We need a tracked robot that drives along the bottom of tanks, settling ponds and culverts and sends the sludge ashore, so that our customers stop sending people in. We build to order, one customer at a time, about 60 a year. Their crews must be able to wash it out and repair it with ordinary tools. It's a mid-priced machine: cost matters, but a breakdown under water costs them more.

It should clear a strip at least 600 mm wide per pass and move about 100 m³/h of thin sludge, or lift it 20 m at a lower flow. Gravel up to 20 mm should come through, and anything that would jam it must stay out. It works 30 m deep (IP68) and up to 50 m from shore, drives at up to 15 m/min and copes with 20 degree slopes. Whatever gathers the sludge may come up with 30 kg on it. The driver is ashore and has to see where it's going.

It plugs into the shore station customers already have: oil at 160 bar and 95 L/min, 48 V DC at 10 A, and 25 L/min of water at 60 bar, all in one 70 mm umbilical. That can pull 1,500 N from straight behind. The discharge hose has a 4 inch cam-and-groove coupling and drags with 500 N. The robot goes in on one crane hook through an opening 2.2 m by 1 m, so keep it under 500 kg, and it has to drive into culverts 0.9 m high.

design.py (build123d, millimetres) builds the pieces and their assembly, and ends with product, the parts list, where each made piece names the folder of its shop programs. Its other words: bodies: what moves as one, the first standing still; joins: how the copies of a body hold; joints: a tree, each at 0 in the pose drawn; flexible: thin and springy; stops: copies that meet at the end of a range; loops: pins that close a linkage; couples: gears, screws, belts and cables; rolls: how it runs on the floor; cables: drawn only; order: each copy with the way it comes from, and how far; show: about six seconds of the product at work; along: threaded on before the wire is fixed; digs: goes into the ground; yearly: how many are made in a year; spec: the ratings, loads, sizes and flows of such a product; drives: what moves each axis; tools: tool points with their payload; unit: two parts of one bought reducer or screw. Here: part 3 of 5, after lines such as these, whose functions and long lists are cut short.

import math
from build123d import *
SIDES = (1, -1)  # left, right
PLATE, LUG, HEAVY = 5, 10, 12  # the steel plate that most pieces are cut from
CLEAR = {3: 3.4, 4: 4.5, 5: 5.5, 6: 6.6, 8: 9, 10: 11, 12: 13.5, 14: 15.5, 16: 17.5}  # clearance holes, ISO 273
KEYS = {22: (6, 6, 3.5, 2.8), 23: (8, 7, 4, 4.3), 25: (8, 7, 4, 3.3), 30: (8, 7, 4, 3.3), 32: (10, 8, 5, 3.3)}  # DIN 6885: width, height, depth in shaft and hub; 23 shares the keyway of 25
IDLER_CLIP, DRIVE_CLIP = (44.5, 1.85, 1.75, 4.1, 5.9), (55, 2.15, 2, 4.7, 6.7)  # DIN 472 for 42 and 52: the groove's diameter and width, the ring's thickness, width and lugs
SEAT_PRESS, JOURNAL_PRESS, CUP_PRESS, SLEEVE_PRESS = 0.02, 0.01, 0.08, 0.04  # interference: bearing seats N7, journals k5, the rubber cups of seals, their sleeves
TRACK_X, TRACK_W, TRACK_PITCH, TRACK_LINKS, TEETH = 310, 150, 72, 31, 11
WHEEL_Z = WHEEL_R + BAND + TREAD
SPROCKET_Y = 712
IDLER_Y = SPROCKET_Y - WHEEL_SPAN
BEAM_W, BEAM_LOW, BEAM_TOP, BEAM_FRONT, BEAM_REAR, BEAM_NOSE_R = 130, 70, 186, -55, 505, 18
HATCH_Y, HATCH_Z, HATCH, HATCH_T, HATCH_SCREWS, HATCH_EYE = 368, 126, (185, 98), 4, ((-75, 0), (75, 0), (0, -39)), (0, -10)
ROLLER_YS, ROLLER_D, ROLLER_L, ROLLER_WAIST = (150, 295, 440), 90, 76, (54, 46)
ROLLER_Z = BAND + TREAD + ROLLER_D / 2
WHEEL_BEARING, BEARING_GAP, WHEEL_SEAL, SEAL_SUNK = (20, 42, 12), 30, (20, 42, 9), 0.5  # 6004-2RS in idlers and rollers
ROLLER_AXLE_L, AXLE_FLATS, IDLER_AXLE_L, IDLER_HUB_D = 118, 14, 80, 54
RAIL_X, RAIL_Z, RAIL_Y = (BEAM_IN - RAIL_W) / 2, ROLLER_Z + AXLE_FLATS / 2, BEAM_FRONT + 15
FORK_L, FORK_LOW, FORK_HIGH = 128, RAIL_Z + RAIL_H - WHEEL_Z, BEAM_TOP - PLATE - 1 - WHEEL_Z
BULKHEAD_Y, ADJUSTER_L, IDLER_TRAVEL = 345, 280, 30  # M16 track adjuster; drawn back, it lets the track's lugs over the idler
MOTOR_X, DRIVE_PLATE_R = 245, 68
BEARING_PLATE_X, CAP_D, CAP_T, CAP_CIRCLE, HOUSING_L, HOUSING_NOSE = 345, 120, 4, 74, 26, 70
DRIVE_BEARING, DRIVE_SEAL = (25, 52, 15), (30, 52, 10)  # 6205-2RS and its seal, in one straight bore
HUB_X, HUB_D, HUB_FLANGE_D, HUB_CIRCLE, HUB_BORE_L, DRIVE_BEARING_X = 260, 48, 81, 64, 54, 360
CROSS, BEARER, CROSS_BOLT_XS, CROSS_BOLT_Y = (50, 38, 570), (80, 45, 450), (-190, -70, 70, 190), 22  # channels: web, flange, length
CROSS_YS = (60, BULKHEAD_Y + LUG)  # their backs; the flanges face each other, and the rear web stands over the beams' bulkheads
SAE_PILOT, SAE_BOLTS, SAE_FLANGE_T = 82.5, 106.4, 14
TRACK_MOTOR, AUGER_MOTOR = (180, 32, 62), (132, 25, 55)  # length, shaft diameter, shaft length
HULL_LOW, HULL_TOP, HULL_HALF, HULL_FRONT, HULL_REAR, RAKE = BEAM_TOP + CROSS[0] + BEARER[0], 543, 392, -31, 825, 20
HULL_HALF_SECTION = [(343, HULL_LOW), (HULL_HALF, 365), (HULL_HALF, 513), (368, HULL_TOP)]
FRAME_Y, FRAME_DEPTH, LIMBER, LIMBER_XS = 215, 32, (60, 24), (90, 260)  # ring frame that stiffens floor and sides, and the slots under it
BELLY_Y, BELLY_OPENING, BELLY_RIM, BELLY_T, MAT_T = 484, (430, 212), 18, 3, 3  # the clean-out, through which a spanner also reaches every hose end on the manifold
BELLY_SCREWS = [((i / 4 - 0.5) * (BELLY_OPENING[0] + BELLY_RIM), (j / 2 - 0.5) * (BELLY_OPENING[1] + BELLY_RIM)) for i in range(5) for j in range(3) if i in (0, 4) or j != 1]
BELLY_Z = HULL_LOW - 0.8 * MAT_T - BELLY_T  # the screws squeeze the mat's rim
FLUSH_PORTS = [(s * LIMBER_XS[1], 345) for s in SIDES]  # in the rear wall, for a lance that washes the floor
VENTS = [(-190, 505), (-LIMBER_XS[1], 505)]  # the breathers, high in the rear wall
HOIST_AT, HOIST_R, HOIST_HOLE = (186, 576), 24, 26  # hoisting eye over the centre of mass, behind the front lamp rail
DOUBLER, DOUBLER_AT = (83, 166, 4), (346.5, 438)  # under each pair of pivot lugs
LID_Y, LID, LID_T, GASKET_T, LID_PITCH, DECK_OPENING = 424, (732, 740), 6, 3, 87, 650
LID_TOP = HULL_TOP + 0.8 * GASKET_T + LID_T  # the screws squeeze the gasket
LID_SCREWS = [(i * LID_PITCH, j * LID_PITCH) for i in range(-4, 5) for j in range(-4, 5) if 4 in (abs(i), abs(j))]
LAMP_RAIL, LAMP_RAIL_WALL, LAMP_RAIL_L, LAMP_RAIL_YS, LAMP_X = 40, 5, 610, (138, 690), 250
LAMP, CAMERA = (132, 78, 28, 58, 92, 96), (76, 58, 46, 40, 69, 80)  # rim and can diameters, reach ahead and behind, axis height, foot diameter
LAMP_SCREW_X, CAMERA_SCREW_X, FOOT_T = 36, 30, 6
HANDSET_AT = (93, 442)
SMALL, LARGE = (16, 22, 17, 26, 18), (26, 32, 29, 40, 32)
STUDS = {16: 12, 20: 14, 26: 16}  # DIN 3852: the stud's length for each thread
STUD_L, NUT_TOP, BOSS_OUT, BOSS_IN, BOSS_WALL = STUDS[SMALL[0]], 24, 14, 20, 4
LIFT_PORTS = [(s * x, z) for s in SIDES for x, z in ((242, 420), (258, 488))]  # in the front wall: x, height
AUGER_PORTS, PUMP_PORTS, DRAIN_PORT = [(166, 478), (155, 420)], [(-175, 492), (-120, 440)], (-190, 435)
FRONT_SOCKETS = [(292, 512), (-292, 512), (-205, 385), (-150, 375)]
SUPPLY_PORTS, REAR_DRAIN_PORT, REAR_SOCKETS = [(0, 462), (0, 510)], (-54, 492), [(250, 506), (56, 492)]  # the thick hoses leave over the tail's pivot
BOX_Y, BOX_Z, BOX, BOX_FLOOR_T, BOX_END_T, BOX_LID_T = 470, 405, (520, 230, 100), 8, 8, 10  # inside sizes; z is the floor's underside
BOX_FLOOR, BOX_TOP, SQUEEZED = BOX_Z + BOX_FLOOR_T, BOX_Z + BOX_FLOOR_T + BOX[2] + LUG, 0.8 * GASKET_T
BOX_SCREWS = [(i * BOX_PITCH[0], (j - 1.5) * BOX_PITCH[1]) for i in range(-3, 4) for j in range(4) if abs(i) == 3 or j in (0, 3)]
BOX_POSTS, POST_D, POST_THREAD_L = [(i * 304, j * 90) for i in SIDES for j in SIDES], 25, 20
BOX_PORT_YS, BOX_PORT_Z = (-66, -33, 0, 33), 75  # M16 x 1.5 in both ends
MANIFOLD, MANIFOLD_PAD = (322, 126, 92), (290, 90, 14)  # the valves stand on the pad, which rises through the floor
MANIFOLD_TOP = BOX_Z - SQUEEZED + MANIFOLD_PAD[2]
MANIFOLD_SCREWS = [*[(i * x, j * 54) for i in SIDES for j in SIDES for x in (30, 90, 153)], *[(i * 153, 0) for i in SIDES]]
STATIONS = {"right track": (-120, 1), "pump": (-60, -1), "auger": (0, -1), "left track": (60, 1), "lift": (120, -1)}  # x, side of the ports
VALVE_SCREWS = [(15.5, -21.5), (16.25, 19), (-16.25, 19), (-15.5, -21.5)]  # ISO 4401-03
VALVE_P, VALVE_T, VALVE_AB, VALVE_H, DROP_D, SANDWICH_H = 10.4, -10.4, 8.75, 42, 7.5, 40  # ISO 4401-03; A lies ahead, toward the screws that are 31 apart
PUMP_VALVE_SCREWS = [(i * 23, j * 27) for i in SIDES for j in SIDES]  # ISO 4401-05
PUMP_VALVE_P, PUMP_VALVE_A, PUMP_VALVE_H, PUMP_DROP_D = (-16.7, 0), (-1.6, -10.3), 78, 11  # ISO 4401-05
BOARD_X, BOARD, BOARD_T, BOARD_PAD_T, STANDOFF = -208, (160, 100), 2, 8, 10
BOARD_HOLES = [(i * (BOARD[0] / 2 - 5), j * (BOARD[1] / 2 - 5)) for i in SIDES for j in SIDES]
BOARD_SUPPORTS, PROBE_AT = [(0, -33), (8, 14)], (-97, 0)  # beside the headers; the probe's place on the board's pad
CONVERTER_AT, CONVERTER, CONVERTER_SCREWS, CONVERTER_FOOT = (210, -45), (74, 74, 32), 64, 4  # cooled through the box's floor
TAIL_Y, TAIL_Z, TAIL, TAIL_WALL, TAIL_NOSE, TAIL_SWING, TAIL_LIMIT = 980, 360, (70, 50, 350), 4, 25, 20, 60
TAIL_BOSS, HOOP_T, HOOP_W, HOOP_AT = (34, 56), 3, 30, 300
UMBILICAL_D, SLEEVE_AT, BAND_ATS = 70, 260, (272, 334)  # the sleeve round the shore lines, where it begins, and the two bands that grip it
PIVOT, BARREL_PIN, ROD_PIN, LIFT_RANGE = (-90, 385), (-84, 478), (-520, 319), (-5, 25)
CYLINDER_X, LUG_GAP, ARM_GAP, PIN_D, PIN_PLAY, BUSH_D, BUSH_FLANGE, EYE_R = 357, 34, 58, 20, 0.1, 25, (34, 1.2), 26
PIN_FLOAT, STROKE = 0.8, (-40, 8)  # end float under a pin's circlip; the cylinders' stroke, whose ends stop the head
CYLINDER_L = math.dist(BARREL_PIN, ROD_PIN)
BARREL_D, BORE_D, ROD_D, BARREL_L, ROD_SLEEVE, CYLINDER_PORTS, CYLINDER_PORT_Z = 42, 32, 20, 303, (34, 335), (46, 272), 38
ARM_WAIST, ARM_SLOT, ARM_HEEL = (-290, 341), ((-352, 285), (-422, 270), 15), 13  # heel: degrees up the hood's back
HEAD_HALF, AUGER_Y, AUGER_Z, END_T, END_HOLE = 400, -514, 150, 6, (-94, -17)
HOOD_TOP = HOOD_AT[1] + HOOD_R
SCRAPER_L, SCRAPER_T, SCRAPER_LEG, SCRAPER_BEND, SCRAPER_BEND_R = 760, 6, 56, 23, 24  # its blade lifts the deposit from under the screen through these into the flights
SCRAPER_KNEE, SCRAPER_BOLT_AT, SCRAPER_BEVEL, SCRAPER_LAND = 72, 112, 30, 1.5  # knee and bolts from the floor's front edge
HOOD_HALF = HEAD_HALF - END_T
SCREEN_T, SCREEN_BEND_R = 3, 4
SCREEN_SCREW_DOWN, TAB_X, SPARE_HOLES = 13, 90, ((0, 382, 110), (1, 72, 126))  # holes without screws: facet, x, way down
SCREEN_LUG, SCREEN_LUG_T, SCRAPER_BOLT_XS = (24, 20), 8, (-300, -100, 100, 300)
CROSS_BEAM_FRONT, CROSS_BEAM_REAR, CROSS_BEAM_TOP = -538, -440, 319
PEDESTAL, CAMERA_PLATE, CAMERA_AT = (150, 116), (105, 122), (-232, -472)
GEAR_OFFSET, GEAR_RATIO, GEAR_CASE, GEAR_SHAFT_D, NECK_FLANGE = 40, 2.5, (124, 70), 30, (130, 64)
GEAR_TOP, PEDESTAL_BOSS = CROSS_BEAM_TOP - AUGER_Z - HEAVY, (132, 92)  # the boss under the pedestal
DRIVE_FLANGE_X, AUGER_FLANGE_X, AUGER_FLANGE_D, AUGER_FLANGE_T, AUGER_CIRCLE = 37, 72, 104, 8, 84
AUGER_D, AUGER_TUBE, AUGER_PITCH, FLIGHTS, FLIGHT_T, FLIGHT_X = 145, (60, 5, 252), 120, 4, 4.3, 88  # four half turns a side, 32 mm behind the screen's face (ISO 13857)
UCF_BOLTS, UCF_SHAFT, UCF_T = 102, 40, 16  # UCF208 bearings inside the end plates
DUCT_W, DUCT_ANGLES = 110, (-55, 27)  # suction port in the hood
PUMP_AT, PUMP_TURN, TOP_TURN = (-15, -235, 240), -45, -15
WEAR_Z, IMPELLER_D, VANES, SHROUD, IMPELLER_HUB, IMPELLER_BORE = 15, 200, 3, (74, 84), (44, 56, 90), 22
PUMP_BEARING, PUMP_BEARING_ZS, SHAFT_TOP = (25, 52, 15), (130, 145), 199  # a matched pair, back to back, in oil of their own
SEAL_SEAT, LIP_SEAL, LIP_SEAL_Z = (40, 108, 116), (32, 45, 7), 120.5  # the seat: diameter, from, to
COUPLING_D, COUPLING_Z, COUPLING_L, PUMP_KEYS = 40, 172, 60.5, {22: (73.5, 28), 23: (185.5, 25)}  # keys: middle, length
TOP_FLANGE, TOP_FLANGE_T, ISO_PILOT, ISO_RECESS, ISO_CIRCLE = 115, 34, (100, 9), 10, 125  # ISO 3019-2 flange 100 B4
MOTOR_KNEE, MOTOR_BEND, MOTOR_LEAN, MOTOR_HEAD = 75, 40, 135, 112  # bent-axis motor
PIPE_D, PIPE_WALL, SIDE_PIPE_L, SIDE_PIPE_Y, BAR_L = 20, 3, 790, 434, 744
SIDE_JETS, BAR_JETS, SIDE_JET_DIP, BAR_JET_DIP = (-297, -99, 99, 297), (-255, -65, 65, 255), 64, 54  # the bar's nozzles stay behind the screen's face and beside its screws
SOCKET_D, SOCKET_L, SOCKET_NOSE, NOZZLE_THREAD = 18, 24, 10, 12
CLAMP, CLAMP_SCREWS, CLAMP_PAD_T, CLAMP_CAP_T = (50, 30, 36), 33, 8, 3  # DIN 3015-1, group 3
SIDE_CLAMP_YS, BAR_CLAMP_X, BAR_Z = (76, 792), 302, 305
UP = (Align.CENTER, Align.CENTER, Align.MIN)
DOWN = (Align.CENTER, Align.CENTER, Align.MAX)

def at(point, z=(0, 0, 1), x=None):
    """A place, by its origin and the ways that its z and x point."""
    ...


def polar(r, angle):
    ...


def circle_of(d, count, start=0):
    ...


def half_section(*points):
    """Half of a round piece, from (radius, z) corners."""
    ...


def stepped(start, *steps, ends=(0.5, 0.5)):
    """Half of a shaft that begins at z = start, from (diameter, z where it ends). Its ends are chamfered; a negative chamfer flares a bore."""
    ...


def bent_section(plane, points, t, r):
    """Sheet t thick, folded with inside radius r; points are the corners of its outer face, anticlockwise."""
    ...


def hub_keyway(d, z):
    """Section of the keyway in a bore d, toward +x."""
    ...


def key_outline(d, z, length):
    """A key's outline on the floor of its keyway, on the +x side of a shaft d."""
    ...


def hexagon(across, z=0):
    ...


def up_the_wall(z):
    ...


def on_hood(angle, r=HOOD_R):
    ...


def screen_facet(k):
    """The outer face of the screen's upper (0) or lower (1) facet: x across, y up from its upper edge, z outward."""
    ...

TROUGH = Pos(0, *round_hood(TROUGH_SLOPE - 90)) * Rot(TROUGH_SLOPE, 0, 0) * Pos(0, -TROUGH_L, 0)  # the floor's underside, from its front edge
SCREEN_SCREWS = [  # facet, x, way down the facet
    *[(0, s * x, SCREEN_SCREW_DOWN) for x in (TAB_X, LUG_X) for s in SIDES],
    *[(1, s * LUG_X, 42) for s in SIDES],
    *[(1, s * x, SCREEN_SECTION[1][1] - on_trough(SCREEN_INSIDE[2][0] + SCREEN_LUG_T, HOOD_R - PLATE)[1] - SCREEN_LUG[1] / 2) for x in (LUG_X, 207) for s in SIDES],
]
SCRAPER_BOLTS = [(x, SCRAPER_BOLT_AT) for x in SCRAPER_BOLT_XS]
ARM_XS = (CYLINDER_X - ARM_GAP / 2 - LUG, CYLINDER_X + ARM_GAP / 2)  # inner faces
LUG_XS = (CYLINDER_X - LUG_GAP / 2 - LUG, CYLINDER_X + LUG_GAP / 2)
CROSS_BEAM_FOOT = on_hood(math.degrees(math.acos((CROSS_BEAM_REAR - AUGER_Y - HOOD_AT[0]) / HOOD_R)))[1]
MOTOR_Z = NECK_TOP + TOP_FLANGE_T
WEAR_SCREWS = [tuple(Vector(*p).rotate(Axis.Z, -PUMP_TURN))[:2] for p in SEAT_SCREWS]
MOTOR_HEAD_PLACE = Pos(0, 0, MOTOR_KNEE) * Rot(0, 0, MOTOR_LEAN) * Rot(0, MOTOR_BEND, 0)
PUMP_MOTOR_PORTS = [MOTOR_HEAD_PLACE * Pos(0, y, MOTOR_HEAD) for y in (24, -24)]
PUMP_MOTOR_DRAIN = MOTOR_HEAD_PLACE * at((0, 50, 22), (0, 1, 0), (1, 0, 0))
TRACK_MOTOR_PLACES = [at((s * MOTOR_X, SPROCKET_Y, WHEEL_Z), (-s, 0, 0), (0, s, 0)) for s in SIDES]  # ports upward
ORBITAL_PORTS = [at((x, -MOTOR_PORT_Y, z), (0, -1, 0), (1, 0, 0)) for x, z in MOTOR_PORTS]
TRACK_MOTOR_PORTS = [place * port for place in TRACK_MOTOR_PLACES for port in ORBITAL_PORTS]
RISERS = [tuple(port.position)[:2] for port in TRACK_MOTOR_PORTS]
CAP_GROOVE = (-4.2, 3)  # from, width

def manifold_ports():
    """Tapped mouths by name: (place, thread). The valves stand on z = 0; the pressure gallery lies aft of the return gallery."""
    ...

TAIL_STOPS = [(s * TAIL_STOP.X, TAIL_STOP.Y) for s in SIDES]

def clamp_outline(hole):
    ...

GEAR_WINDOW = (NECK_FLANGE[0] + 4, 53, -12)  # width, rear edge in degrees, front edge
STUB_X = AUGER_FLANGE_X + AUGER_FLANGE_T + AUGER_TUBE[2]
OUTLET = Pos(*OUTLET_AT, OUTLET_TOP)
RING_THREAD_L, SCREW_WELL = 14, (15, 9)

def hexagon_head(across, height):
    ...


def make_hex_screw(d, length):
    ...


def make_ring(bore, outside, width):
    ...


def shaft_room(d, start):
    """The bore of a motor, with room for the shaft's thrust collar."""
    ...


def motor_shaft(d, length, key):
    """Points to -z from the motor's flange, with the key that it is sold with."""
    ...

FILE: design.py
def make_auger_motor_shaft():
    return motor_shaft(*AUGER_MOTOR[1:], 32)


def make_pump_motor_shaft():
    return motor_shaft(PUMP_BEARING[0], MOTOR_Z - SHAFT_TOP - 1, 25)


def make_pump_motor():
    with BuildPart() as motor:
        with BuildSketch():
            RectangleRounded(TOP_FLANGE - 3, TOP_FLANGE - 3, 12)
        extrude(amount=14)
        revolve(stepped(-ISO_PILOT[1], (ISO_PILOT[0] - 0.05, 0), (97, MOTOR_KNEE), ends=(0.5, 0)))
        with Locations((0, 0, MOTOR_KNEE)):
            Sphere(48)
        with Locations(MOTOR_HEAD_PLACE):
            Cylinder(46, 62, align=UP)
            with Locations((0, 0, 62)):
                Cylinder(49, 10, align=UP)
        with BuildSketch(Plane(MOTOR_HEAD_PLACE).offset(72)):  # port plate
            RectangleRounded(76, 96, 12)
        extrude(amount=MOTOR_HEAD - 72)
        with Locations(MOTOR_HEAD_PLACE):
            with Locations((0, -45, 66)):  # rating plate
                Box(38, 12, 34)
            with Locations((38, 0, MOTOR_HEAD - 14)), GridLocations(0, 14, 1, 3):  # flutes between the port plate's ribs
                Box(6, 7, 28, mode=Mode.SUBTRACT)
        with Locations(PUMP_MOTOR_DRAIN):
            Cylinder(14, 20, align=DOWN)
            Hole(SMALL[0] / 2, STUD_L + 2)
        with Locations(at((*polar(53, MOTOR_LEAN + 180), MOTOR_KNEE - 5), (*polar(1, MOTOR_LEAN + 180), 0))):  # the second drain, plugged
            Cylinder(13, 20, align=DOWN)
            Hole(4, 5)
        with Locations(PUMP_MOTOR_PORTS):
            Hole(LARGE[0] / 2, STUDS[LARGE[0]] + 2)
        with Locations(circle_of(ISO_CIRCLE, 4, 45)):
            Cylinder(CLEAR[10] / 2, 14, align=UP, mode=Mode.SUBTRACT)
        revolve(shaft_room(PUMP_BEARING[0], -ISO_PILOT[1]), mode=Mode.SUBTRACT)
    return motor.part


def make_seal_seat():
    return make_ring(PUMP_BEARING[0] + 1, SEAL_SEAT[0] + CUP_PRESS, SEAL_SEAT[2] - SEAL_SEAT[1])


def make_seal_head():
    length = SEAL_SEAT[1] - IMPELLER_HUB[2]
    with BuildPart() as head:
        revolve(stepped(0, (42, 3), (38, length - 12), (42, length - 6), (36, length), ends=(0.5, 0)))
        Hole((PUMP_BEARING[0] + JOURNAL_PRESS - CUP_PRESS) / 2)
    return head.part


def make_lip_seal():
    """Its open side and its lip face down, toward the oil chamber."""
    lip, outside, width = (LIP_SEAL[0] - CUP_PRESS) / 2, (LIP_SEAL[1] + CUP_PRESS) / 2, LIP_SEAL[2]
    with BuildPart() as seal:
        revolve(half_section((outside - 1.6, 0), (outside, 0), (outside, width - 0.6), (outside - 0.5, width), (lip + 1.5, width), (lip + 1.4, width - 2), (lip, 2), (lip + 1.6, 0.4),
                             (lip + 2.8, 1.6), (lip + 2.2, width - 2), (outside - 1.6, width - 2)))
    return seal.part


def make_lifting_ring():
    """A pear-shaped link that hangs from a block on its stud; y is up or down."""
    with BuildPart() as ring:
        revolve(stepped(4 - RING_THREAD_L, (8, 0), (16, 4), ends=(0.6, 0)))
        with Locations((0, 0, 3)):
            Box(14, 16, 14, align=UP)
        with BuildLine(Plane(origin=(0, 0, 10), x_dir=(1, 0, 0), z_dir=(0, 0.3, 1))):
            FilletPolyline((-5, 0), (-14, 0), (-46, -78), (46, -78), (14, 0), (5, 0), radius=[8, 26, 26, 8])
        with BuildSketch(Plane.YZ.offset(-5)):
            with Locations((0, 10)):
                Circle(3)
        sweep()
    return ring.part


def gear_rooms(play):
    """Crown wheel with its through shaft, and the hypoid pinion with its hollow input."""
    with BuildPart() as wheel:
        Cylinder(GEAR_SHAFT_D / 2 - 0.01 + play, 2 * AUGER_FLANGE_X - 2, rotation=(0, 90, 0))
        Cylinder(18 + play, 2 * DRIVE_FLANGE_X, rotation=(0, 90, 0))
        with Locations((-21, 0, 0)):
            Cylinder(54 + 20 * play, 14 + 2 * play, rotation=(0, 90, 0))
    with BuildPart() as pinion:
        revolve(stepped(14 - play, (27 + 2 * play, 50), (25 + 2 * play, GEAR_TOP - 55), (40 + 2 * play, GEAR_TOP + 3 + 60 * play), ends=(0, 0)))
    return wheel.part, pinion.part


def make_gearbox_case():
    wheel, pinion = gear_rooms(0.05)
    with BuildPart() as case:
        Cylinder(GEAR_CASE[0] / 2, GEAR_CASE[1], rotation=(0, 90, 0))
        fillet(case.edges().filter_by(GeomType.CIRCLE), 5)
        with Locations((0, GEAR_OFFSET, 0)):
            Cylinder(29, GEAR_TOP, align=UP)
        with BuildSketch(Plane.XY.offset(GEAR_TOP)):
            with Locations((0, GEAR_OFFSET)):
                RectangleRounded(*NECK_FLANGE, 20)
        extrude(amount=-20)
        with BuildSketch(Plane.XY.offset(GEAR_TOP)):  # pilot
            with Locations((0, GEAR_OFFSET)):
                Circle(SAE_PILOT / 2 - 0.05)
                Rectangle(*NECK_FLANGE, mode=Mode.INTERSECT)
        extrude(amount=4)
        add(wheel, mode=Mode.SUBTRACT)
        with Locations((0, GEAR_OFFSET, 0)):
            add(pinion, mode=Mode.SUBTRACT)
        with Locations((0, GEAR_OFFSET, GEAR_TOP)), GridLocations(SAE_BOLTS, 0, 2, 1):
            Hole(6, 20)
    return case.part


def make_gearbox_wheel():
    with BuildPart() as wheel:
        add(gear_rooms(0)[0])
        for s in SIDES:
            extrude(at((0, 0, 0), (s, 0, 0), (0, 0, 1)) * key_outline(GEAR_SHAFT_D, (DRIVE_FLANGE_X + AUGER_FLANGE_X) / 2, 28), amount=KEYS[GEAR_SHAFT_D][1])
    return wheel.part


def make_gearbox_pinion():
    d = AUGER_MOTOR[1]
    with BuildPart() as pinion:
        add(gear_rooms(0)[1])
        revolve(stepped(GEAR_TOP - 47, (d, GEAR_TOP + 3), ends=(0, -0.8)), mode=Mode.SUBTRACT)
        extrude(hub_keyway(d, GEAR_TOP - 47), amount=50, mode=Mode.SUBTRACT)
    return pinion.part


UCF_RING, UCF_GRUB_Z = (52, 2, 51.2), 43  # inner ring: diameter, from, to


def make_flange_bearing():
    with BuildPart() as housing:
        with BuildSketch():
            RectangleRounded(130, 130, 14)
        extrude(amount=UCF_T)
        revolve(half_section((0, UCF_T), (49.5, UCF_T), (46, 36), (0, 36)))
        revolve(stepped(0, (84, 10), (UCF_RING[0] + 0.1, 32), (72, 36), ends=(0, 0)), mode=Mode.SUBTRACT)
        with Locations(at((0, 44, 27), (0, 1, 0))):  # grease nipple
            Cylinder(3.5, 14, align=UP)
        with GridLocations(UCF_BOLTS, UCF_BOLTS, 2, 2):
            Hole(8)
    return housing.part


def make_flange_bearing_ring():
    d, start, end = UCF_RING
    with BuildPart() as ring:
        revolve(stepped(start, (d, end)))
        Hole(UCF_SHAFT / 2)
        with Locations(at((d / 2, 0, UCF_GRUB_Z), (1, 0, 0))):
            Hole(4, 10)
    return ring.part


def make_grub_screw(length):
    with BuildPart() as grub:
        revolve(stepped(-length, (8, 0), ends=(1.2, 0.5)))
        extrude(hexagon(4), amount=-3, mode=Mode.SUBTRACT)
    return grub.part


BORE_END = BARREL_L - 26
CYLINDER_PORT_PLACES = [at((CYLINDER_PORT_Z, 0, z), (1, 0, 0), (0, 1, 0)) for z in CYLINDER_PORTS]


def make_cylinder_barrel():
    """Along z from its pin, which lies along y; the ports face +x."""
    with BuildPart() as barrel:
        revolve(stepped(32, (BARREL_D, BARREL_L - 22), (BARREL_D + 6, BARREL_L), ends=(3, 1.5)))
        with BuildSketch(Plane.XZ):
            Circle(20)
            Rectangle(26, 36, align=(Align.CENTER, Align.MIN))
            Circle(PIN_D / 2, mode=Mode.SUBTRACT)
        extrude(amount=LUG_GAP / 2 - 0.5, both=True)
        with Locations(CYLINDER_PORT_PLACES):
            Cylinder(12, CYLINDER_PORT_Z - 8, align=DOWN)
            Hole(SMALL[0] / 2, STUD_L + 2)
            Hole(2.5, CYLINDER_PORT_Z)
        revolve(stepped(42, (BORE_D, BORE_END), (ROD_D + 0.1, ROD_SLEEVE[1] + STROKE[0]), (ROD_SLEEVE[0] + 2, BARREL_L), ends=(0, 0)), mode=Mode.SUBTRACT)
    return barrel.part


ROD_THREAD = at((0, 0, ROD_SLEEVE[1]), (0, 0, -1))


def make_cylinder_rod():
    with BuildPart() as rod:
        revolve(stepped(150, (BORE_D - 0.1, BORE_END - STROKE[1]), (ROD_D, ROD_SLEEVE[1]), (16, ROD_SLEEVE[1] + 24), ends=(0.5, 0.5)))
    return rod.part


def make_cylinder_rod_end():
    with BuildPart() as end:
        revolve(stepped(ROD_SLEEVE[1], (ROD_SLEEVE[0], CYLINDER_L), ends=(1.5, 0)))
        with Locations(ROD_THREAD):
            Hole(8, 28)
        with Locations(at((0, 0, CYLINDER_L), (0, 1, 0))):
            Cylinder(22, ARM_GAP - 1)
            Hole(PIN_D / 2)
    return end.part


SOLENOID_Y, PLUG, PLUG_TOP, PUMP_PLUG = 66, (18, 28), 60, (76, 86)  # the keyed plugs on the coils; on the pump valve: y, top


def make_valve():
    """ISO 4401-03 directional valve with a solenoid and its plug at each end of the spool."""
    with BuildPart() as valve:
        Box(45, 70, VALVE_H, align=UP)
        for s in SIDES:
            with Locations(at((0, s * 35, 24), (0, s, 0), (1, 0, 0))):
                Cylinder(21.5, 56, align=UP)
                Cylinder(15, 70, align=UP)
            with Locations((0, s * SOLENOID_Y, 40)):
                Box(*PLUG, PLUG_TOP - 40, align=UP)
        with Locations(VALVE_SCREWS):
            Hole(CLEAR[5] / 2)
        with Locations((VALVE_P, 0), (VALVE_T, 0), (0, VALVE_AB), (0, -VALVE_AB)):
            Cylinder(DROP_D / 2, 15, align=UP, mode=Mode.SUBTRACT)
    return valve.part

def make_pump_valve():
    """ISO 4401-05 flow regulator, with its solenoid aft and its compensator ahead."""
    with BuildPart() as valve:
        Box(70, 92, PUMP_VALVE_H, align=UP)
        with Locations(at((0, 46, 38), (0, 1, 0), (1, 0, 0))):
            Cylinder(30, 56, align=UP)
            Cylinder(18, 64, align=UP)
        with Locations((0, PUMP_PLUG[0], 60)):
            Box(*PLUG, PUMP_PLUG[1] - 60, align=UP)
        with Locations(at((0, -46, 38), (0, -1, 0), (1, 0, 0))):
            add(hexagon_head(41, 18))
        with Locations(PUMP_VALVE_SCREWS):
            Hole(CLEAR[6] / 2)
        with Locations(PUMP_VALVE_P, PUMP_VALVE_A):
            Cylinder(PUMP_DROP_D / 2, 20, align=UP, mode=Mode.SUBTRACT)
    return valve.part


def make_counterbalance_valve():
    """ISO 4401-03 sandwich plate with a cartridge for each of its lines."""
    with BuildPart() as valve:
        Box(45, 70, SANDWICH_H, align=UP)
        with Locations([at((0, s * 35, SANDWICH_H / 2), (0, s, 0), (1, 0, 0)) for s in SIDES]):
            add(hexagon_head(22, 30))
            Cylinder(5, 48, align=UP)
        with Locations(VALVE_SCREWS):
            Hole(CLEAR[5] / 2)
        with Locations((VALVE_P, 0), (VALVE_T, 0), (0, VALVE_AB), (0, -VALVE_AB)):
            Hole(DROP_D / 2)
    return valve.part


def make_converter():
    width, length, height = CONVERTER
    with BuildPart() as converter:
        Box(width, length, CONVERTER_FOOT, align=UP)
        Box(width - 22, length, height, align=UP)
        with Locations((0, 0, height)), GridLocations(7, 0, 7, 1):  # fins
            Box(4, length, 6, align=DOWN, mode=Mode.SUBTRACT)
        with GridLocations(CONVERTER_SCREWS, 0, 2, 1):
            Hole(CLEAR[5] / 2)
    return converter.part


def make_band_clamp(t=0.8, width=20):
    """Round the tail arm and the umbilical that lies on it."""
    half, low = TAIL[0] / 2, -TAIL[1] / 2
    with BuildPart() as band:
        with BuildSketch(Plane.XZ):
            for more, mode in ((t, Mode.ADD), (0, Mode.SUBTRACT)):
                with BuildSketch(mode=mode) as loop:
                    with Locations((0, low - more)):
                        Rectangle(2 * (half + more), TAIL[1] + UMBILICAL_D / 2 + more, align=(Align.CENTER, Align.MIN))
                    fillet(loop.vertices().group_by(Axis.Y)[0], TAIL_WALL + 1 + more)
                    with Locations((0, UMBILICAL_D / 2 - low)):
                        Circle(half + more)
        extrude(amount=width / 2, both=True)
        with Locations((0, 0, low - t)):  # the screw's housing
            Box(26, width, 12, align=DOWN)
        with Locations(at((13, 0, low - t - 6), (1, 0, 0))):
            add(hexagon_head(8, 8))
    return band.part


PROBE = (18, 48, 14)


def make_leak_probe():
    with BuildPart() as probe:
        Box(*PROBE, align=UP)
        with Locations((0, PROBE[1] / 2 - 4.5, 0)):  # its prism hangs just clear of the floor
            Cone(0.5, 4, BOARD_PAD_T - 2, align=DOWN)
        Hole(CLEAR[5] / 2)
    return probe.part


def lamp_face(size):
    """The front of a lamp or the camera; z looks ahead."""
    return at((0, -size[2], size[4]), (0, -1, 0), (1, 0, 0))


def lens_places(size):
    return [(0, 0), *circle_of(size[0] * 0.45, 8 if size is LAMP else 6, 90)]


def make_lamp(size, screw_x):
    rim, can, ahead, behind, height, foot = size
    with BuildPart() as body:
        revolve(half_section((0, -5), (rim * 0.36, -5), (rim * 0.38, 0), (rim / 2 - 2, 0), (rim / 2, -2), (rim / 2, -11), (rim / 2 - 1.5, -11), (rim / 2 - 1.5, -8), (rim * 0.4, -8),
                             (rim * 0.39, -28), (can / 2, -40), (can / 2, 5 - ahead - behind), (can / 2 - 5, -ahead - behind), (0, -ahead - behind)))
        fillet(body.edges().filter_by(GeomType.CIRCLE).filter_by_position(Axis.Z, -ahead - behind, -41), 4)
        with Locations([(*p, -5) for p in lens_places(size)]):
            Cone(rim * 0.06, rim * 0.045, 4, align=UP)
        with Locations(circle_of(rim * 0.88, 6)):  # the bezel's screws, and their nuts behind it
            Cylinder(rim / 50, 2)
            with Locations((0, 0, 1)):
                Box(rim / 20, 0.8, 1.2, mode=Mode.SUBTRACT)
        with BuildSketch(Plane.XY.offset(-8)), Locations(circle_of(rim * 0.88, 6)):
            add(hexagon(rim / 20))
        extrude(amount=-4)
        with Locations((0, -can / 4, -ahead - behind)):  # cable gland
            Cylinder(6.5, 12, align=DOWN)
        extrude(Pos(0, -can / 4) * hexagon(15, -ahead - behind), amount=-4)
    half = max(can / 2, rim * 0.39 if ahead < 40 else 0) + 4
    with BuildPart() as lamp:
        revolve(stepped(0, (foot, FOOT_T), ends=(0, 2)))
        extrude(bent_section(Plane.XZ, [(-half, height + 9), (-half, height - 25), (-16, FOOT_T - 1), (16, FOOT_T - 1), (half, height - 25), (half, height + 9)], 2.5, 3), amount=9, both=True)
        with Locations((0, 0, height)):
            Cylinder(5, 2 * half - 2, rotation=(0, 90, 0))
        with Locations(Pos(0, 0, FOOT_T + 1.5), *[at((s * half, 0, height), (s, 0, 0)) for s in SIDES]):  # the stirrup's three bolts
            add(hexagon_head(10, 4.5))
        with Locations(lamp_face(size)):
            add(body.part)
        with GridLocations(2 * screw_x, 0, 2, 1):
            Cylinder(CLEAR[5] / 2, FOOT_T, align=UP, mode=Mode.SUBTRACT)
        if size is LAMP:
            with Locations([(0, s * LAMP_SCREW_X, FOOT_T) for s in SIDES]):  # the foot's own screws hang down beside the rail
                add(make_hex_screw(5, 25))
    return lamp.part


def make_lamp_mask(size):
    with BuildPart() as mask:
        with BuildSketch(Plane.XY.offset(-5)):
            Circle(size[0] * 0.36)
            with Locations(lens_places(size)):
                Circle(size[0] * 0.06, mode=Mode.SUBTRACT)
        extrude(amount=2)
    return mask.part


def make_clamp_half():
    with BuildPart() as half:
        extrude(clamp_outline(7), amount=CLAMP[2] / 2 - 0.4)
        with Locations(at((0, 0, CLAMP[2] / 2), (0, 1, 0))):
            Hole(PIPE_D / 2)
    return half.part


def make_clamp_cap():
    with BuildPart() as cap:
        extrude(clamp_outline(7), amount=CLAMP_CAP_T)
    return cap.part


def make_nozzle():
    with BuildPart() as nozzle:
        revolve(stepped(-10, (NOZZLE_THREAD, 0), (10, 32), (9, 52), (11, 58)))
        add(hexagon_head(15, 7))
        with Locations((0, 0, 14)):
            add(hexagon_head(13, 18))
        revolve(stepped(-10, (6, 54), (1, 58), ends=(0, 0)), mode=Mode.SUBTRACT)
    return nozzle.part


HANDSET_H, HANDSET_STOP = 138, at((-116, 20, 116), (-1, 0, 0))


def make_handset():
    with BuildPart() as handset:
        for z, length, width in ((0, 165, 95), (45, 178, 104), (60, 205, 118), (HANDSET_H, 232, 132)):
            with BuildSketch(Plane.XY.offset(z)):
                RectangleRounded(length, width, 20)
        loft(ruled=True)
        with BuildSketch(Plane.XY.offset(HANDSET_H)):  # the levers lie behind a guard
            RectangleRounded(200, 112, 14)
        extrude(amount=-38, mode=Mode.SUBTRACT)
        with Locations((0, 0, HANDSET_H - 38)), GridLocations(32, 0, 5, 1):
            Cylinder(5, 22, align=UP)
            with Locations((0, 0, 20)):
                Box(20, 16, 18, align=UP)
        with Locations([at((s * 70, 62, HANDSET_H + 6), (0, 1, 0)) for s in SIDES]):  # eyes for its strap
            Torus(11, 2)
        with Locations(HANDSET_STOP):
            Cylinder(12, 10, align=DOWN)
        with Locations([at((s * 100, y, 84), (s, 0, 0)) for s in SIDES for y in (-26, 0, 26)]):
            Cylinder(9, 14, align=UP)
        with Locations(at((0, -62.5, 99), (0, -1, -0.09), (1, 0, 0))):  # guard plate with its louvres and screws
            Box(172, 76, 6)
            with Locations((0, -4, 3)), GridLocations(0, 10, 1, 3):
                Box(124, 5, 5, mode=Mode.SUBTRACT)
            with GridLocations(154, 58, 2, 2):
                Cylinder(4, 5, align=UP)
    return handset.part


def make_handset_stop():
    with BuildPart() as button:
        revolve(stepped(0, (16, 8), (28, 18), ends=(0, 3)))
    return button.part


def make_handset_grip():
    with BuildPart() as grip:
        Box(26, 96, 22, align=UP)
        fillet(grip.edges().filter_by_position(Axis.Z, 1, 30), 8)
    return grip.part


# ---------------------------------------------------------------- where the copies stand; left comes before right


def outboard(x, y, z, way=1):
    """On both sides, with z pointing away from the middle (way -1: toward it) and x up."""
    return [at((s * x, y, z), (s * way, 0, 0), (0, 0, 1)) for s in SIDES]


def side_plates(xs, t, y, z):
    """Plates that stand fore and aft on both sides, with their inner faces at xs."""
    return [at((x if s > 0 else -x - t, y, z), (1, 0, 0), (0, 1, 0)) for s in SIDES for x in xs]


def cross_plate(x, y, z):
    """A plate that stands across, with its rear face at y."""
    return at((x, y, z), (0, -1, 0), (1, 0, 0))


def each(places, *offsets):
    return [place * offset for place in places for offset in offsets]


def spots(points, z=0, flip=False):
    return [Pos(*p, z) * (FLIP if flip else Pos()) for p in points]


def both_ends(z):
    return Pos(0, 0, z), FLIP * Pos(0, 0, z)


def aimed(place, way):
    """The same place, turned about its z until x points most nearly that way."""
    z = Plane(place).z_dir
    return at(place.position, z, Vector(way) - z * z.dot(Vector(way)))


FLIP = Rot(180, 0, 0)
HEAD = Pos(0, AUGER_Y, AUGER_Z)
PUMP, PUMP_TOP = (Pos(*PUMP_AT) * Rot(0, 0, turn) for turn in (PUMP_TURN, TOP_TURN))
PUMP_MOTOR = PUMP_TOP * Pos(0, 0, MOTOR_Z)
AUGER_MOTOR_PLACE = Pos(0, AUGER_Y + GEAR_OFFSET, CROSS_BEAM_TOP + HEAVY)
FRONT_WALL = Pos(0, HULL_FRONT, HULL_LOW) * Rot(90 - RAKE, 0, 0)
TAIL_ARM = Pos(0, TAIL_Y, TAIL_Z) * Rot(0, 0, -TAIL_SWING)
MANIFOLD_PLACE, VALVE_BOX = Pos(0, BOX_Y, MANIFOLD_TOP), Pos(0, BOX_Y, 0)
BOARD_PAD, CONVERTER_PAD = VALVE_BOX * Pos(BOARD_X, 0, BOX_FLOOR) * Rot(0, 0, 90), VALVE_BOX * Pos(*CONVERTER_AT, BOX_FLOOR)
BOARD_PLACE, PROBE_PLACE = BOARD_PAD * Pos(0, 0, BOARD_PAD_T + STANDOFF), BOARD_PAD * Pos(*PROBE_AT, BOARD_PAD_T)
CYLINDER_WAY = (Vector(0, *ROD_PIN) - Vector(0, *BARREL_PIN)).normalized()
CYLINDERS = [aimed(at((s * CYLINDER_X, *BARREL_PIN), CYLINDER_WAY), (0, 0, 1)) for s in SIDES]
ROLLERS = [outboard(TRACK_X, y, ROLLER_Z)[k] for k in range(2) for y in ROLLER_YS]
IDLERS = outboard(TRACK_X, IDLER_Y, WHEEL_Z)
HUBS = [at((s * HUB_X, SPROCKET_Y, WHEEL_Z), (s, 0, 0), (0, 0, s)) for s in SIDES]
HOUSINGS = outboard(BEARING_PLATE_X + LUG, SPROCKET_Y, WHEEL_Z)
AUGERS = outboard(0, AUGER_Y, AUGER_Z)
FLANGE_BEARINGS = outboard(HOOD_HALF, AUGER_Y, AUGER_Z, -1)
BEARING_RINGS = [aimed(place, (0, -1, 0)) for place in FLANGE_BEARINGS]  # their grub screws face the screen
UCF_HOLES = [(i * UCF_BOLTS / 2, j * UCF_BOLTS / 2) for i in SIDES for j in SIDES]
CROSSES = [Pos(0, y, 0) * Rot(0, 0, turn) for y, turn in zip(CROSS_YS, (0, 180))]
CROSS_BOLTS = [(x, CROSS_BOLT_Y) for x in CROSS_BOLT_XS]
VALVES = {name: MANIFOLD_PLACE * Pos(x, 0, 0) for name, (x, _) in STATIONS.items()}
VALVES["lift"] *= Pos(0, 0, SANDWICH_H)
LAMPS = [Pos(s * LAMP_X, y, LID_TOP + LAMP_RAIL) * Rot(0, 0, turn) for y, turn in zip(LAMP_RAIL_YS, (0, 180)) for s in SIDES]
CAMERA_PLACE = Pos(*CAMERA_AT, CROSS_BEAM_TOP + PLATE)
SCREEN_PLACES = [HEAD * screen_facet(k).location * Pos(x, -down, 0) for k, x, down in SCREEN_SCREWS]
ARM_PINS = [*outboard(ARM_XS[1] + LUG, *PIVOT), *outboard(ARM_XS[1] + LUG, *ROD_PIN), Pos(0, TAIL_Y, TAIL_Z + ARM_GAP / 2 + LUG)]
CYLINDER_PINS = outboard(LUG_XS[1] + LUG, *BARREL_PIN)
ARM_FOOT = Vector(0, *on_hood(ARM_HEEL)) - Vector(0, PIVOT[0], PIVOT[1]) - Vector(0, *polar(EYE_R - 2, -58))  # the arm's lower edge
SHOULDER = Vector(*HULL_HALF_SECTION[3]) - Vector(*HULL_HALF_SECTION[2])  # the hull's upper chamfer
SHOULDER_AT, SHOULDER_OUT = Vector(*HULL_HALF_SECTION[2]) + SHOULDER / 3, SHOULDER.normalized().rotate(Axis.Z, -90)
CLAMPS = [
    *[aimed(at((s * SHOULDER_AT.X, y, SHOULDER_AT.Y), (s * SHOULDER_OUT.X, 0, SHOULDER_OUT.Y)), (0, 0, 1)) for s in SIDES for y in SIDE_CLAMP_YS],
    *[at((s * BAR_CLAMP_X, CROSS_BEAM_FRONT, BAR_Z), (0, -1, 0), (0, 0, 1)) for s in SIDES],
]
PIPE_AT = SHOULDER_AT + SHOULDER_OUT * (CLAMP_PAD_T + CLAMP[2] / 2)
SIDE_PIPES = [at((s * PIPE_AT.X, SIDE_PIPE_Y, PIPE_AT.Y), (0, 1, 0), (s * polar(1, SIDE_JET_DIP)[0], 0, -polar(1, SIDE_JET_DIP)[1])) for s in SIDES]
SPRAY_BAR = at((0, CROSS_BEAM_FRONT - CLAMP_PAD_T - CLAMP[2] / 2, BAR_Z), (1, 0, 0), (0, *polar(1, 180 + BAR_JET_DIP)))
JETS = [pipe * at((PIPE_D / 2, 0, z), (1, 0, 0), (0, 0, 1)) for pipe, jets in zip([*SIDE_PIPES, SPRAY_BAR], (SIDE_JETS, SIDE_JETS, BAR_JETS)) for z in jets]


def key_place(d):
    return PUMP_TOP * at((d / 2 - KEYS[d][2], 0, PUMP_KEYS[d][0]), (1, 0, 0), (0, 0, 1))


def on_front(x, z):
    return FRONT_WALL * Pos(x, up_the_wall(z), PLATE)


def on_rear(x, z):
    return at((x, HULL_REAR + PLATE, z), (0, 1, 0), (1, 0, 0))


def on_box(side, k):
    """The k-th tapped hole in the valve box's left (1) or right (-1) end."""
    return at((side * (BOX[0] / 2 + BOX_END_T), BOX_Y + BOX_PORT_YS[k], BOX_FLOOR + BOX_PORT_Z), (side, 0, 0), (0, 1, 0))


# The leads: each plugs into a socket in the hull's wall, whose tail runs on through a gland into the valve box
LEADS = ["front left lamp", "front right lamp", "rear right lamp", "camera", "rear left lamp", "shore"]
WALL_SOCKETS = dict(zip(LEADS, [*(on_front(*p) for p in FRONT_SOCKETS), *(on_rear(*p) for p in REAR_SOCKETS)]))
GLANDS = dict(zip(LEADS, [*(on_box(-1, k) for k in range(4)), on_box(1, 2), on_box(1, 3)]))

# The ports through the hull, by the hose that passes
LIFT_LINES = [f"{side} {end}" for side in ("left", "right") for end in ("rod", "base")]
TRACK_LINES = [f"{side} track {letter}" for side in ("left", "right") for letter in "AB"]
SMALL_BOSSES = {
    **{name: on_front(*p) for name, p in zip([*LIFT_LINES, "auger A", "auger B", "drain"], [*LIFT_PORTS, *AUGER_PORTS, DRAIN_PORT])},
    "shore drain": on_rear(*REAR_DRAIN_PORT),
}
LARGE_BOSSES = {"pump return": on_front(*PUMP_PORTS[0]), "pump A": on_front(*PUMP_PORTS[1]), "supply": on_rear(*SUPPLY_PORTS[0]), "return": on_rear(*SUPPLY_PORTS[1])}
OUTSIDE, INSIDE = Pos(0, 0, BOSS_OUT), FLIP * Pos(0, 0, BOSS_IN)
ON_MANIFOLD = {"manifold " + name: MANIFOLD_PLACE * place for name, (place, _) in manifold_ports().items()}
CYLINDER_ENDS = dict(zip(LIFT_LINES, each(CYLINDERS, *reversed(CYLINDER_PORT_PLACES))))

# The hose ends: for each kind, its copies by name
HOSE_ENDS = {
    "Small hose end": {
        **{"outer " + name: place * OUTSIDE for name, place in SMALL_BOSSES.items()},
        **{"inner " + name: place * INSIDE for name, place in SMALL_BOSSES.items()},
        **{"manifold " + name: ON_MANIFOLD["manifold " + name] for name in (*TRACK_LINES, "auger A", "auger B")},
        **{"motor " + name: place for name, place in zip(TRACK_LINES, TRACK_MOTOR_PORTS)},
        "left pipe": SIDE_PIPES[0] * both_ends(SIDE_PIPE_L / 2)[1], "right pipe": SIDE_PIPES[1] * both_ends(SIDE_PIPE_L / 2)[1],
    },
    "Small elbow": {
        **{"cylinder " + name: aimed(place, (-place.position.X, 900 if "rod" in name else -1200, 0)) for name, place in CYLINDER_ENDS.items()},
        **{"motor auger " + letter: aimed(AUGER_MOTOR_PLACE * port, (1, 0, -dip)) for letter, port, dip in zip("AB", ORBITAL_PORTS, (0.05, 0.3))},
        "water inlet": aimed(SIDE_PIPES[0] * both_ends(SIDE_PIPE_L / 2)[0], (-1, 0, -0.5)),
        "motor drain": aimed(PUMP_MOTOR * PUMP_MOTOR_DRAIN, (-1, 1, -0.8)),
        **{side + " bar": aimed(SPRAY_BAR * end, (0, 1, -0.35)) for side, end in zip(("left", "right"), both_ends(BAR_L / 2))},
    },
    "Tee": {name: aimed(ON_MANIFOLD[name], way) for name, way in (("manifold lift A", (1, 0, 0)), ("manifold lift B", (-1, 0, -0.6)))},
    "Large hose end": {
        **{"outer " + name: place * OUTSIDE for name, place in LARGE_BOSSES.items()},
        **{"inner " + name: LARGE_BOSSES[name] * INSIDE for name in ("pump return", "pump A")},
        **{name: ON_MANIFOLD[name] for name in ("manifold pump return", "manifold pump A")},
    },
    "Large elbow": {
        **{name: aimed(ON_MANIFOLD[name], (0, 1, rise)) for name, rise in (("manifold supply", 0.3), ("manifold return", 0.25))},
        **{"inner " + name: aimed(LARGE_BOSSES[name] * INSIDE, ON_MANIFOLD["manifold " + name].position - LARGE_BOSSES[name].position + Vector(s * 56, 0, 30))
           for s, name in zip(SIDES, ("return", "supply"))},
        **{name: PUMP_MOTOR * port * Rot(0, 0, turn) for name, port, turn in zip(("motor pump return", "motor pump A"), PUMP_MOTOR_PORTS, (116, 124))},
    },
}

PLACES = {
    "Left track beam": [Pos(TRACK_X, 0, 0)],
    "Right track beam": [Pos(-TRACK_X, 0, 0)],
    "Beam rail": [Pos(s * TRACK_X + t * RAIL_X, RAIL_Y, RAIL_Z) for s in SIDES for t in SIDES],
    "Beam bulkhead": [cross_plate(s * TRACK_X, BULKHEAD_Y + LUG, WHEEL_Z) for s in SIDES],
    "Beam end plate": [cross_plate(s * TRACK_X, BEAM_REAR + LUG, (BEAM_TOP + BEAM_LOW) / 2) for s in SIDES],
    "Motor plate": side_plates([MOTOR_X], HEAVY, SPROCKET_Y, WHEEL_Z),
    "Bearing plate": side_plates([BEARING_PLATE_X], LUG, SPROCKET_Y, WHEEL_Z),
    "Bearing housing": HOUSINGS,
    "Cross member": each(CROSSES, Pos(0, 0, BEAM_TOP + CROSS[0] / 2)),
    "Cross gusset": [at((s * (TRACK_X - BEAM_W / 2), y + (s + t) * LUG / 2, BEAM_TOP), (0, -s, 0), (s, 0, 0)) for s in SIDES for t, y in zip(SIDES, CROSS_YS)],
    "Hatch": side_plates([TRACK_X + BEAM_W / 2], HATCH_T, HATCH_Y, HATCH_Z),
    "Hatch screw": [outboard(TRACK_X + BEAM_W / 2 + HATCH_T, HATCH_Y + y, HATCH_Z + z)[k] for k in range(2) for y, z in HATCH_SCREWS],
    "Roller": ROLLERS,
    "Roller axle": ROLLERS,
    "Roller screw": [Pos(p.position.X + t * RAIL_X, p.position.Y, ROLLER_Z - AXLE_FLATS / 2) * FLIP for p in ROLLERS for t in SIDES],
    "Idler hub": IDLERS,
    "Idler disc": each(IDLERS, Pos(0, 0, -HEAVY / 2)),
    "Idler circlip": each(IDLERS, *both_ends(BEARING_GAP / 2 - IDLER_CLIP[2])),
    "Idler axle": IDLERS,
    "Wheel bearing inner ring": each(ROLLERS + IDLERS, *both_ends(BEARING_GAP / 2)),
    "Wheel bearing outer ring": each(ROLLERS + IDLERS, *both_ends(BEARING_GAP / 2)),
    "Wheel circlip": each(ROLLERS + IDLERS, *both_ends(BEARING_GAP / 2 + WHEEL_BEARING[2])),
    **dict.fromkeys(("Wheel seal", "Wheel seal sleeve"), each(ROLLERS + IDLERS, *(end * FLIP for end in both_ends(ROLLER_L / 2 - SEAL_SUNK)))),
    "Fork bar": side_plates([TRACK_X - IDLER_AXLE_L / 2 - HEAVY, TRACK_X + IDLER_AXLE_L / 2], HEAVY, IDLER_Y, WHEEL_Z),
    "Fork yoke": [cross_plate(s * TRACK_X, IDLER_Y + FORK_L + HEAVY, WHEEL_Z) for s in SIDES],
    "Idler screw": each(IDLERS, *both_ends(IDLER_AXLE_L / 2 + HEAVY)),
    "Adjuster rod": [cross_plate(s * TRACK_X, IDLER_Y + FORK_L, WHEEL_Z) for s in SIDES],
    "Adjuster nut": [at((s * TRACK_X, y, WHEEL_Z), (0, way, 0), (1, 0, 0)) for s in SIDES for y, way in ((IDLER_Y + FORK_L + HEAVY, 1), (BULKHEAD_Y, -1), (BULKHEAD_Y + LUG, 1))],
    "Sprocket": outboard(TRACK_X - HEAVY / 2, SPROCKET_Y, WHEEL_Z),
    "Sprocket hub": HUBS,
    "Sprocket screw": each(HUBS, *spots(circle_of(HUB_CIRCLE, 6), TRACK_X - HEAVY / 2 - HUB_X - 12, flip=True)),
    **dict.fromkeys(("Drive seal", "Drive seal sleeve"), outboard(BEARING_PLATE_X + SEAL_SUNK, SPROCKET_Y, WHEEL_Z)),
    "Housing circlip": outboard(DRIVE_BEARING_X - DRIVE_CLIP[2], SPROCKET_Y, WHEEL_Z),
    "Drive bearing inner ring": outboard(DRIVE_BEARING_X, SPROCKET_Y, WHEEL_Z),
    "Drive bearing outer ring": outboard(DRIVE_BEARING_X, SPROCKET_Y, WHEEL_Z),
    "Drive circlip": outboard(DRIVE_BEARING_X + DRIVE_BEARING[2], SPROCKET_Y, WHEEL_Z),
    "Bearing cap": each(HOUSINGS, Pos(0, 0, HOUSING_L)),
    "Cap O-ring": each(HOUSINGS, Pos(0, 0, HOUSING_L + CAP_GROOVE[0] + CAP_GROOVE[1] / 2)),
    "Cap screw": each(HOUSINGS, *spots(circle_of(CAP_CIRCLE, 4, 45), HOUSING_L + CAP_T + 1)),
    "Track motor": TRACK_MOTOR_PLACES,
    "Track motor shaft": [aimed(place, Plane(hub).x_dir) for place, hub in zip(TRACK_MOTOR_PLACES, HUBS)],
    "Track motor washer": each(TRACK_MOTOR_PLACES, *spots(circle_of(SAE_BOLTS, 2), SAE_FLANGE_T)),
    "Track motor screw": each(TRACK_MOTOR_PLACES, *spots(circle_of(SAE_BOLTS, 2), SAE_FLANGE_T + 2.5)),
    "Track": [Pos(s * TRACK_X, SPROCKET_Y, WHEEL_Z) for s in SIDES],
    "Hull tub": [Pos()],
    "Front wall": [FRONT_WALL],
    "Rear wall": [cross_plate(0, HULL_REAR + PLATE, HULL_LOW)],
    "Hull frame": [cross_plate(0, FRAME_Y, HULL_LOW)],
    "Hoist web": [at((-LUG / 2, 0, 0), (1, 0, 0), (0, 1, 0))],
    "Lug doubler": [on_front(s * DOUBLER_AT[0], DOUBLER_AT[1]) for s in SIDES],
    "Deck": [Pos(0, LID_Y, HULL_TOP - LUG)],
    "Hull bearer": each(CROSSES, Pos(0, 0, HULL_LOW - BEARER[0] / 2) * Rot(0, 180, 0)),
    "Hull bolt": each(CROSSES, *spots(CROSS_BOLTS, HULL_LOW - BEARER[0] + PLATE)),
    "Hull nut": each(CROSSES, *spots(CROSS_BOLTS, HULL_LOW - BEARER[0] - PLATE, flip=True)),
    "Pivot lug": side_plates(LUG_XS, LUG, *PIVOT),
    "Pivot bush": [place for pair in zip(outboard(LUG_XS[0], *PIVOT, -1), outboard(LUG_XS[1] + LUG, *PIVOT)) for place in pair],
    "Small port boss": list(SMALL_BOSSES.values()),
    "Large port boss": [*LARGE_BOSSES.values(), *(on_rear(*p) for p in FLUSH_PORTS + VENTS)],
    "Flush plug": [on_rear(*p) * OUTSIDE for p in FLUSH_PORTS],
    "Breather": [on_rear(*p) * OUTSIDE for p in VENTS],
    "Hose grommet": spots(RISERS, HULL_LOW),
    "Filter mat": [Pos(0, BELLY_Y, HULL_LOW - MAT_T)],
    "Belly cover": [Pos(0, BELLY_Y, BELLY_Z)],
    "Belly screw": each([Pos(0, BELLY_Y)], *spots(BELLY_SCREWS, BELLY_Z, flip=True)),
    **dict.fromkeys(("Wall socket", "Lead plug"), [WALL_SOCKETS[lead] for lead in LEADS[:-1]]),
    **dict.fromkeys(("Shore socket", "Shore plug"), [WALL_SOCKETS["shore"]]),
    "Box post": each([VALVE_BOX], *spots(BOX_POSTS, BOX_Z)),
    "Box floor": [VALVE_BOX * Pos(0, 0, BOX_Z)],
    "Box side": [cross_plate(0, BOX_Y + y, BOX_FLOOR + BOX[2] / 2) for y in (-BOX[1] / 2, BOX[1] / 2 + PLATE)],
    "Box end": side_plates([BOX[0] / 2], BOX_END_T, BOX_Y, BOX_FLOOR),
    "Box flange": [VALVE_BOX * Pos(0, 0, BOX_TOP - LUG)],
    "Box gasket": [VALVE_BOX * Pos(0, 0, BOX_TOP)],
    "Box lid": [VALVE_BOX * Pos(0, 0, BOX_TOP + SQUEEZED)],
    "Box lid washer": each([VALVE_BOX], *spots(BOX_SCREWS, BOX_TOP + SQUEEZED + BOX_LID_T)),
    "Box lid screw": each([VALVE_BOX], *spots(BOX_SCREWS, BOX_TOP + SQUEEZED + BOX_LID_T + 1.6)),
    "Post screw": each([VALVE_BOX], *spots(BOX_POSTS, BOX_FLOOR)),
    "Gland": list(GLANDS.values()),
    "Relief valve": [on_box(1, 0)],
    "Manifold": [MANIFOLD_PLACE],
    "Manifold gasket": [MANIFOLD_PLACE * Pos(0, 0, -MANIFOLD_PAD[2])],
    "Manifold screw": each([VALVE_BOX], *spots(MANIFOLD_SCREWS, BOX_FLOOR)),
    "Gallery plug": [ON_MANIFOLD[f"manifold {name} end plug"] for name in ("return", "supply")],
    "Port plug": [on_box(1, 1), SIDE_PIPES[1] * both_ends(SIDE_PIPE_L / 2)[0]],  # the box is tested for leaks through the first
    "Pump valve": [VALVES["pump"]],
    "Track valve": [VALVES["left track"], VALVES["right track"]],
    "Auger valve": [VALVES["auger"]],
    "Lift valve": [VALVES["lift"]],
    "Counterbalance valve": [VALVES["lift"] * Pos(0, 0, -SANDWICH_H)],
    "Valve screw": each([VALVES[name] for name in ("left track", "right track", "auger")], *spots(VALVE_SCREWS, VALVE_H)),
    "Lift valve screw": each([VALVES["lift"]], *spots(VALVE_SCREWS, VALVE_H)),
    "Pump valve screw": each([VALVES["pump"]], *spots(PUMP_VALVE_SCREWS, PUMP_VALVE_H)),
    "Leak probe": [PROBE_PLACE],
    "Probe screw": [PROBE_PLACE * Pos(0, 0, PROBE[2])],
    "Converter pad": [CONVERTER_PAD],
    "Converter": [CONVERTER_PAD * Pos(0, 0, LUG)],
    "Converter screw": each([CONVERTER_PAD], *spots(circle_of(CONVERTER_SCREWS, 2), LUG + CONVERTER_FOOT)),
    "Board pad": [BOARD_PAD],
    "Board standoff": each([BOARD_PAD], *spots(BOARD_HOLES, BOARD_PAD_T)),
    "Board support": each([BOARD_PAD], *spots(BOARD_SUPPORTS, BOARD_PAD_T)),
    "Driver board": [BOARD_PLACE],
    "Board screw": each([BOARD_PLACE], *spots(BOARD_HOLES, BOARD_T)),
    "Lid gasket": [Pos(0, LID_Y, HULL_TOP)],
    "Eye collar": [Pos(0, HOIST_AT[0], HULL_TOP)],
    "Lid": [Pos(0, LID_Y, LID_TOP - LID_T)],
    "Lid washer": each([Pos(0, LID_Y)], *spots(LID_SCREWS, LID_TOP)),
    "Lid screw": each([Pos(0, LID_Y)], *spots(LID_SCREWS, LID_TOP + 1.6)),
    "Lamp rail": [Pos(0, y, LID_TOP + LAMP_RAIL / 2) for y in LAMP_RAIL_YS],
    "Lifting eye": [cross_plate(0, LAMP_RAIL_YS[1] + LUG / 2, LID_TOP + LAMP_RAIL)],
    "Lamp": LAMPS,
    "Lamp mask": each(LAMPS, lamp_face(LAMP)),
    "Lamp screw": [*each(LAMPS, *spots(circle_of(2 * LAMP_SCREW_X, 2), FOOT_T)), *each([CAMERA_PLACE], *spots(circle_of(2 * CAMERA_SCREW_X, 2), FOOT_T))],
    "Handset": [Pos(*HANDSET_AT, LID_TOP)],
    "Handset grip": [Pos(HANDSET_AT[0] + s * 114, HANDSET_AT[1], LID_TOP + HANDSET_H) for s in SIDES],
    "Handset stop": [Pos(*HANDSET_AT, LID_TOP) * HANDSET_STOP],
    "Tail lug": [Pos(0, TAIL_Y, TAIL_Z + z) for z in (-ARM_GAP / 2 - LUG, ARM_GAP / 2)],
    "Tail stop": each([Pos(0, TAIL_Y)], *spots(TAIL_STOPS, TAIL_Z)),
    "Tail arm": [TAIL_ARM],
    "Tail boss": [TAIL_ARM * Pos(0, 0, -TAIL_BOSS[1] / 2)],
    "Tail hoop": [TAIL_ARM * Pos(0, HOOP_AT, 0)],
    "Band clamp": [TAIL_ARM * Pos(0, along, 0) for along in BAND_ATS],
    "Clamp pad": CLAMPS,
    "Clamp half": each(CLAMPS, Pos(0, 0, CLAMP_PAD_T), Pos(0, 0, CLAMP_PAD_T + CLAMP[2]) * FLIP),
    "Clamp cap": each(CLAMPS, Pos(0, 0, CLAMP_PAD_T + CLAMP[2])),
    "Clamp screw": each(CLAMPS, *spots(circle_of(CLAMP_SCREWS, 2), CLAMP_PAD_T + CLAMP[2] + CLAMP_CAP_T)),
    "Side pipe": SIDE_PIPES,
    "Spray bar": [SPRAY_BAR],
    "Nozzle socket": JETS,
    "Nozzle": each(JETS, Pos(0, 0, SOCKET_L)),
    "Hood": [HEAD],
    "End plate": side_plates([HOOD_HALF], END_T, AUGER_Y, AUGER_Z),
    "Screen": [HEAD],
    "Screen tab": side_plates([TAB_X - HEAVY / 2], HEAVY, AUGER_Y, AUGER_Z),

    "Screen lug": each(SCREEN_PLACES[2:], Pos(0, 0, -SCREEN_T - SCREEN_LUG_T)),
    "Screen screw": SCREEN_PLACES,
    "Scraper": [HEAD * TROUGH * Pos(0, SCRAPER_KNEE, 0) * Rot(SCRAPER_BEND, 180, 0)],
    "Scraper bolt": each([HEAD * TROUGH], *spots(SCRAPER_BOLTS, PLATE)),
    "Scraper nut": each([HEAD * TROUGH], *spots(SCRAPER_BOLTS, -SCRAPER_T, flip=True)),
    "Arm plate": side_plates(ARM_XS, LUG, *PIVOT),
    "Arm web": [at(Vector(s * CYLINDER_X, *on_hood(ARM_HEEL)) - ARM_FOOT * 0.5, ARM_FOOT.cross(Vector(1, 0, 0)), (1, 0, 0)) * Pos(0, 0, 8) for s in SIDES],
    "Cross beam front": [cross_plate(0, CROSS_BEAM_FRONT + PLATE, (CROSS_BEAM_TOP + AUGER_Z + HOOD_TOP) / 2)],
    "Cross beam rear": [cross_plate(0, CROSS_BEAM_REAR + PLATE, (CROSS_BEAM_TOP + CROSS_BEAM_FOOT) / 2)],
    "Pedestal": [Pos(0, AUGER_Y + GEAR_OFFSET, CROSS_BEAM_TOP)],
    "Pedestal boss": [HEAD * Pos(0, GEAR_OFFSET, GEAR_TOP)],
    "Pedestal cheek": side_plates([GEAR_WINDOW[0] / 2], PLATE, AUGER_Y, AUGER_Z),
    "Camera plate": [Pos(*CAMERA_AT, CROSS_BEAM_TOP)],
    "Camera": [CAMERA_PLACE],
    "Camera mask": [CAMERA_PLACE * lamp_face(CAMERA)],
    "Duct side": each([Pos(PUMP_AT[0], 0, 0)], *side_plates([DUCT_W / 2], PLATE, AUGER_Y, AUGER_Z)),
    "Duct floor": [HEAD * Pos(PUMP_AT[0], 0, 0)],
    "Pump seat": [Pos(*PUMP_AT) * Pos(0, 0, -LUG)],
    "Arm pin": ARM_PINS,
    "Cylinder pin": CYLINDER_PINS,
    "Pin circlip": [*each(ARM_PINS, FLIP * Pos(0, 0, ARM_GAP + 2 * LUG + PIN_FLOAT)), *each(CYLINDER_PINS, FLIP * Pos(0, 0, LUG_GAP + 2 * LUG + PIN_FLOAT))],
    "Cylinder barrel": CYLINDERS,
    "Cylinder rod": CYLINDERS,
    "Cylinder rod end": CYLINDERS,
    "Gearbox case": [HEAD],
    "Gearbox wheel": [HEAD],
    "Gearbox pinion": [HEAD * Pos(0, GEAR_OFFSET, 0)],
    "Auger motor": [AUGER_MOTOR_PLACE],
    "Auger motor shaft": [AUGER_MOTOR_PLACE],
    "Auger motor screw": each([AUGER_MOTOR_PLACE], *spots(circle_of(SAE_BOLTS, 2), SAE_FLANGE_T)),
    "Drive flange": each(AUGERS, Pos(0, 0, DRIVE_FLANGE_X)),
    "Auger flange": each(AUGERS, Pos(0, 0, AUGER_FLANGE_X)),
    "Auger screw": each(AUGERS, *spots(circle_of(AUGER_CIRCLE, 4, 45), AUGER_FLANGE_X - AUGER_FLANGE_T, flip=True)),
    "Auger tube": each(AUGERS, Pos(0, 0, AUGER_FLANGE_X + AUGER_FLANGE_T)),
    "Left flight": [AUGERS[0] * Pos(0, 0, FLIGHT_X + k * AUGER_PITCH / 2) * Rot(0, 0, 180 * k) for k in range(FLIGHTS)],
    "Right flight": [AUGERS[1] * Pos(0, 0, FLIGHT_X + k * AUGER_PITCH / 2) * Rot(0, 0, 180 * k) for k in range(FLIGHTS)],
    "Auger stub": each(AUGERS, Pos(0, 0, STUB_X)),
    "Flange bearing": FLANGE_BEARINGS,
    "Flange bearing ring": BEARING_RINGS,
    "Grub screw": each(BEARING_RINGS, at((UCF_SHAFT / 2 + 8, 0, UCF_GRUB_Z), (1, 0, 0))),
    "Bearing bolt": each(FLANGE_BEARINGS, *spots(UCF_HOLES, UCF_T)),
    "Bearing washer": each(FLANGE_BEARINGS, *spots(UCF_HOLES, -END_T, flip=True)),
    "Bearing nut": each(FLANGE_BEARINGS, *spots(UCF_HOLES, -END_T - 2.5, flip=True)),
    "Volute": [PUMP],
    "Wear plate": [PUMP * Pos(0, 0, WEAR_Z)],
    "Seat screw": each([PUMP], *spots(WEAR_SCREWS, -LUG, flip=True)),
    "Outlet adaptor": [PUMP * OUTLET],
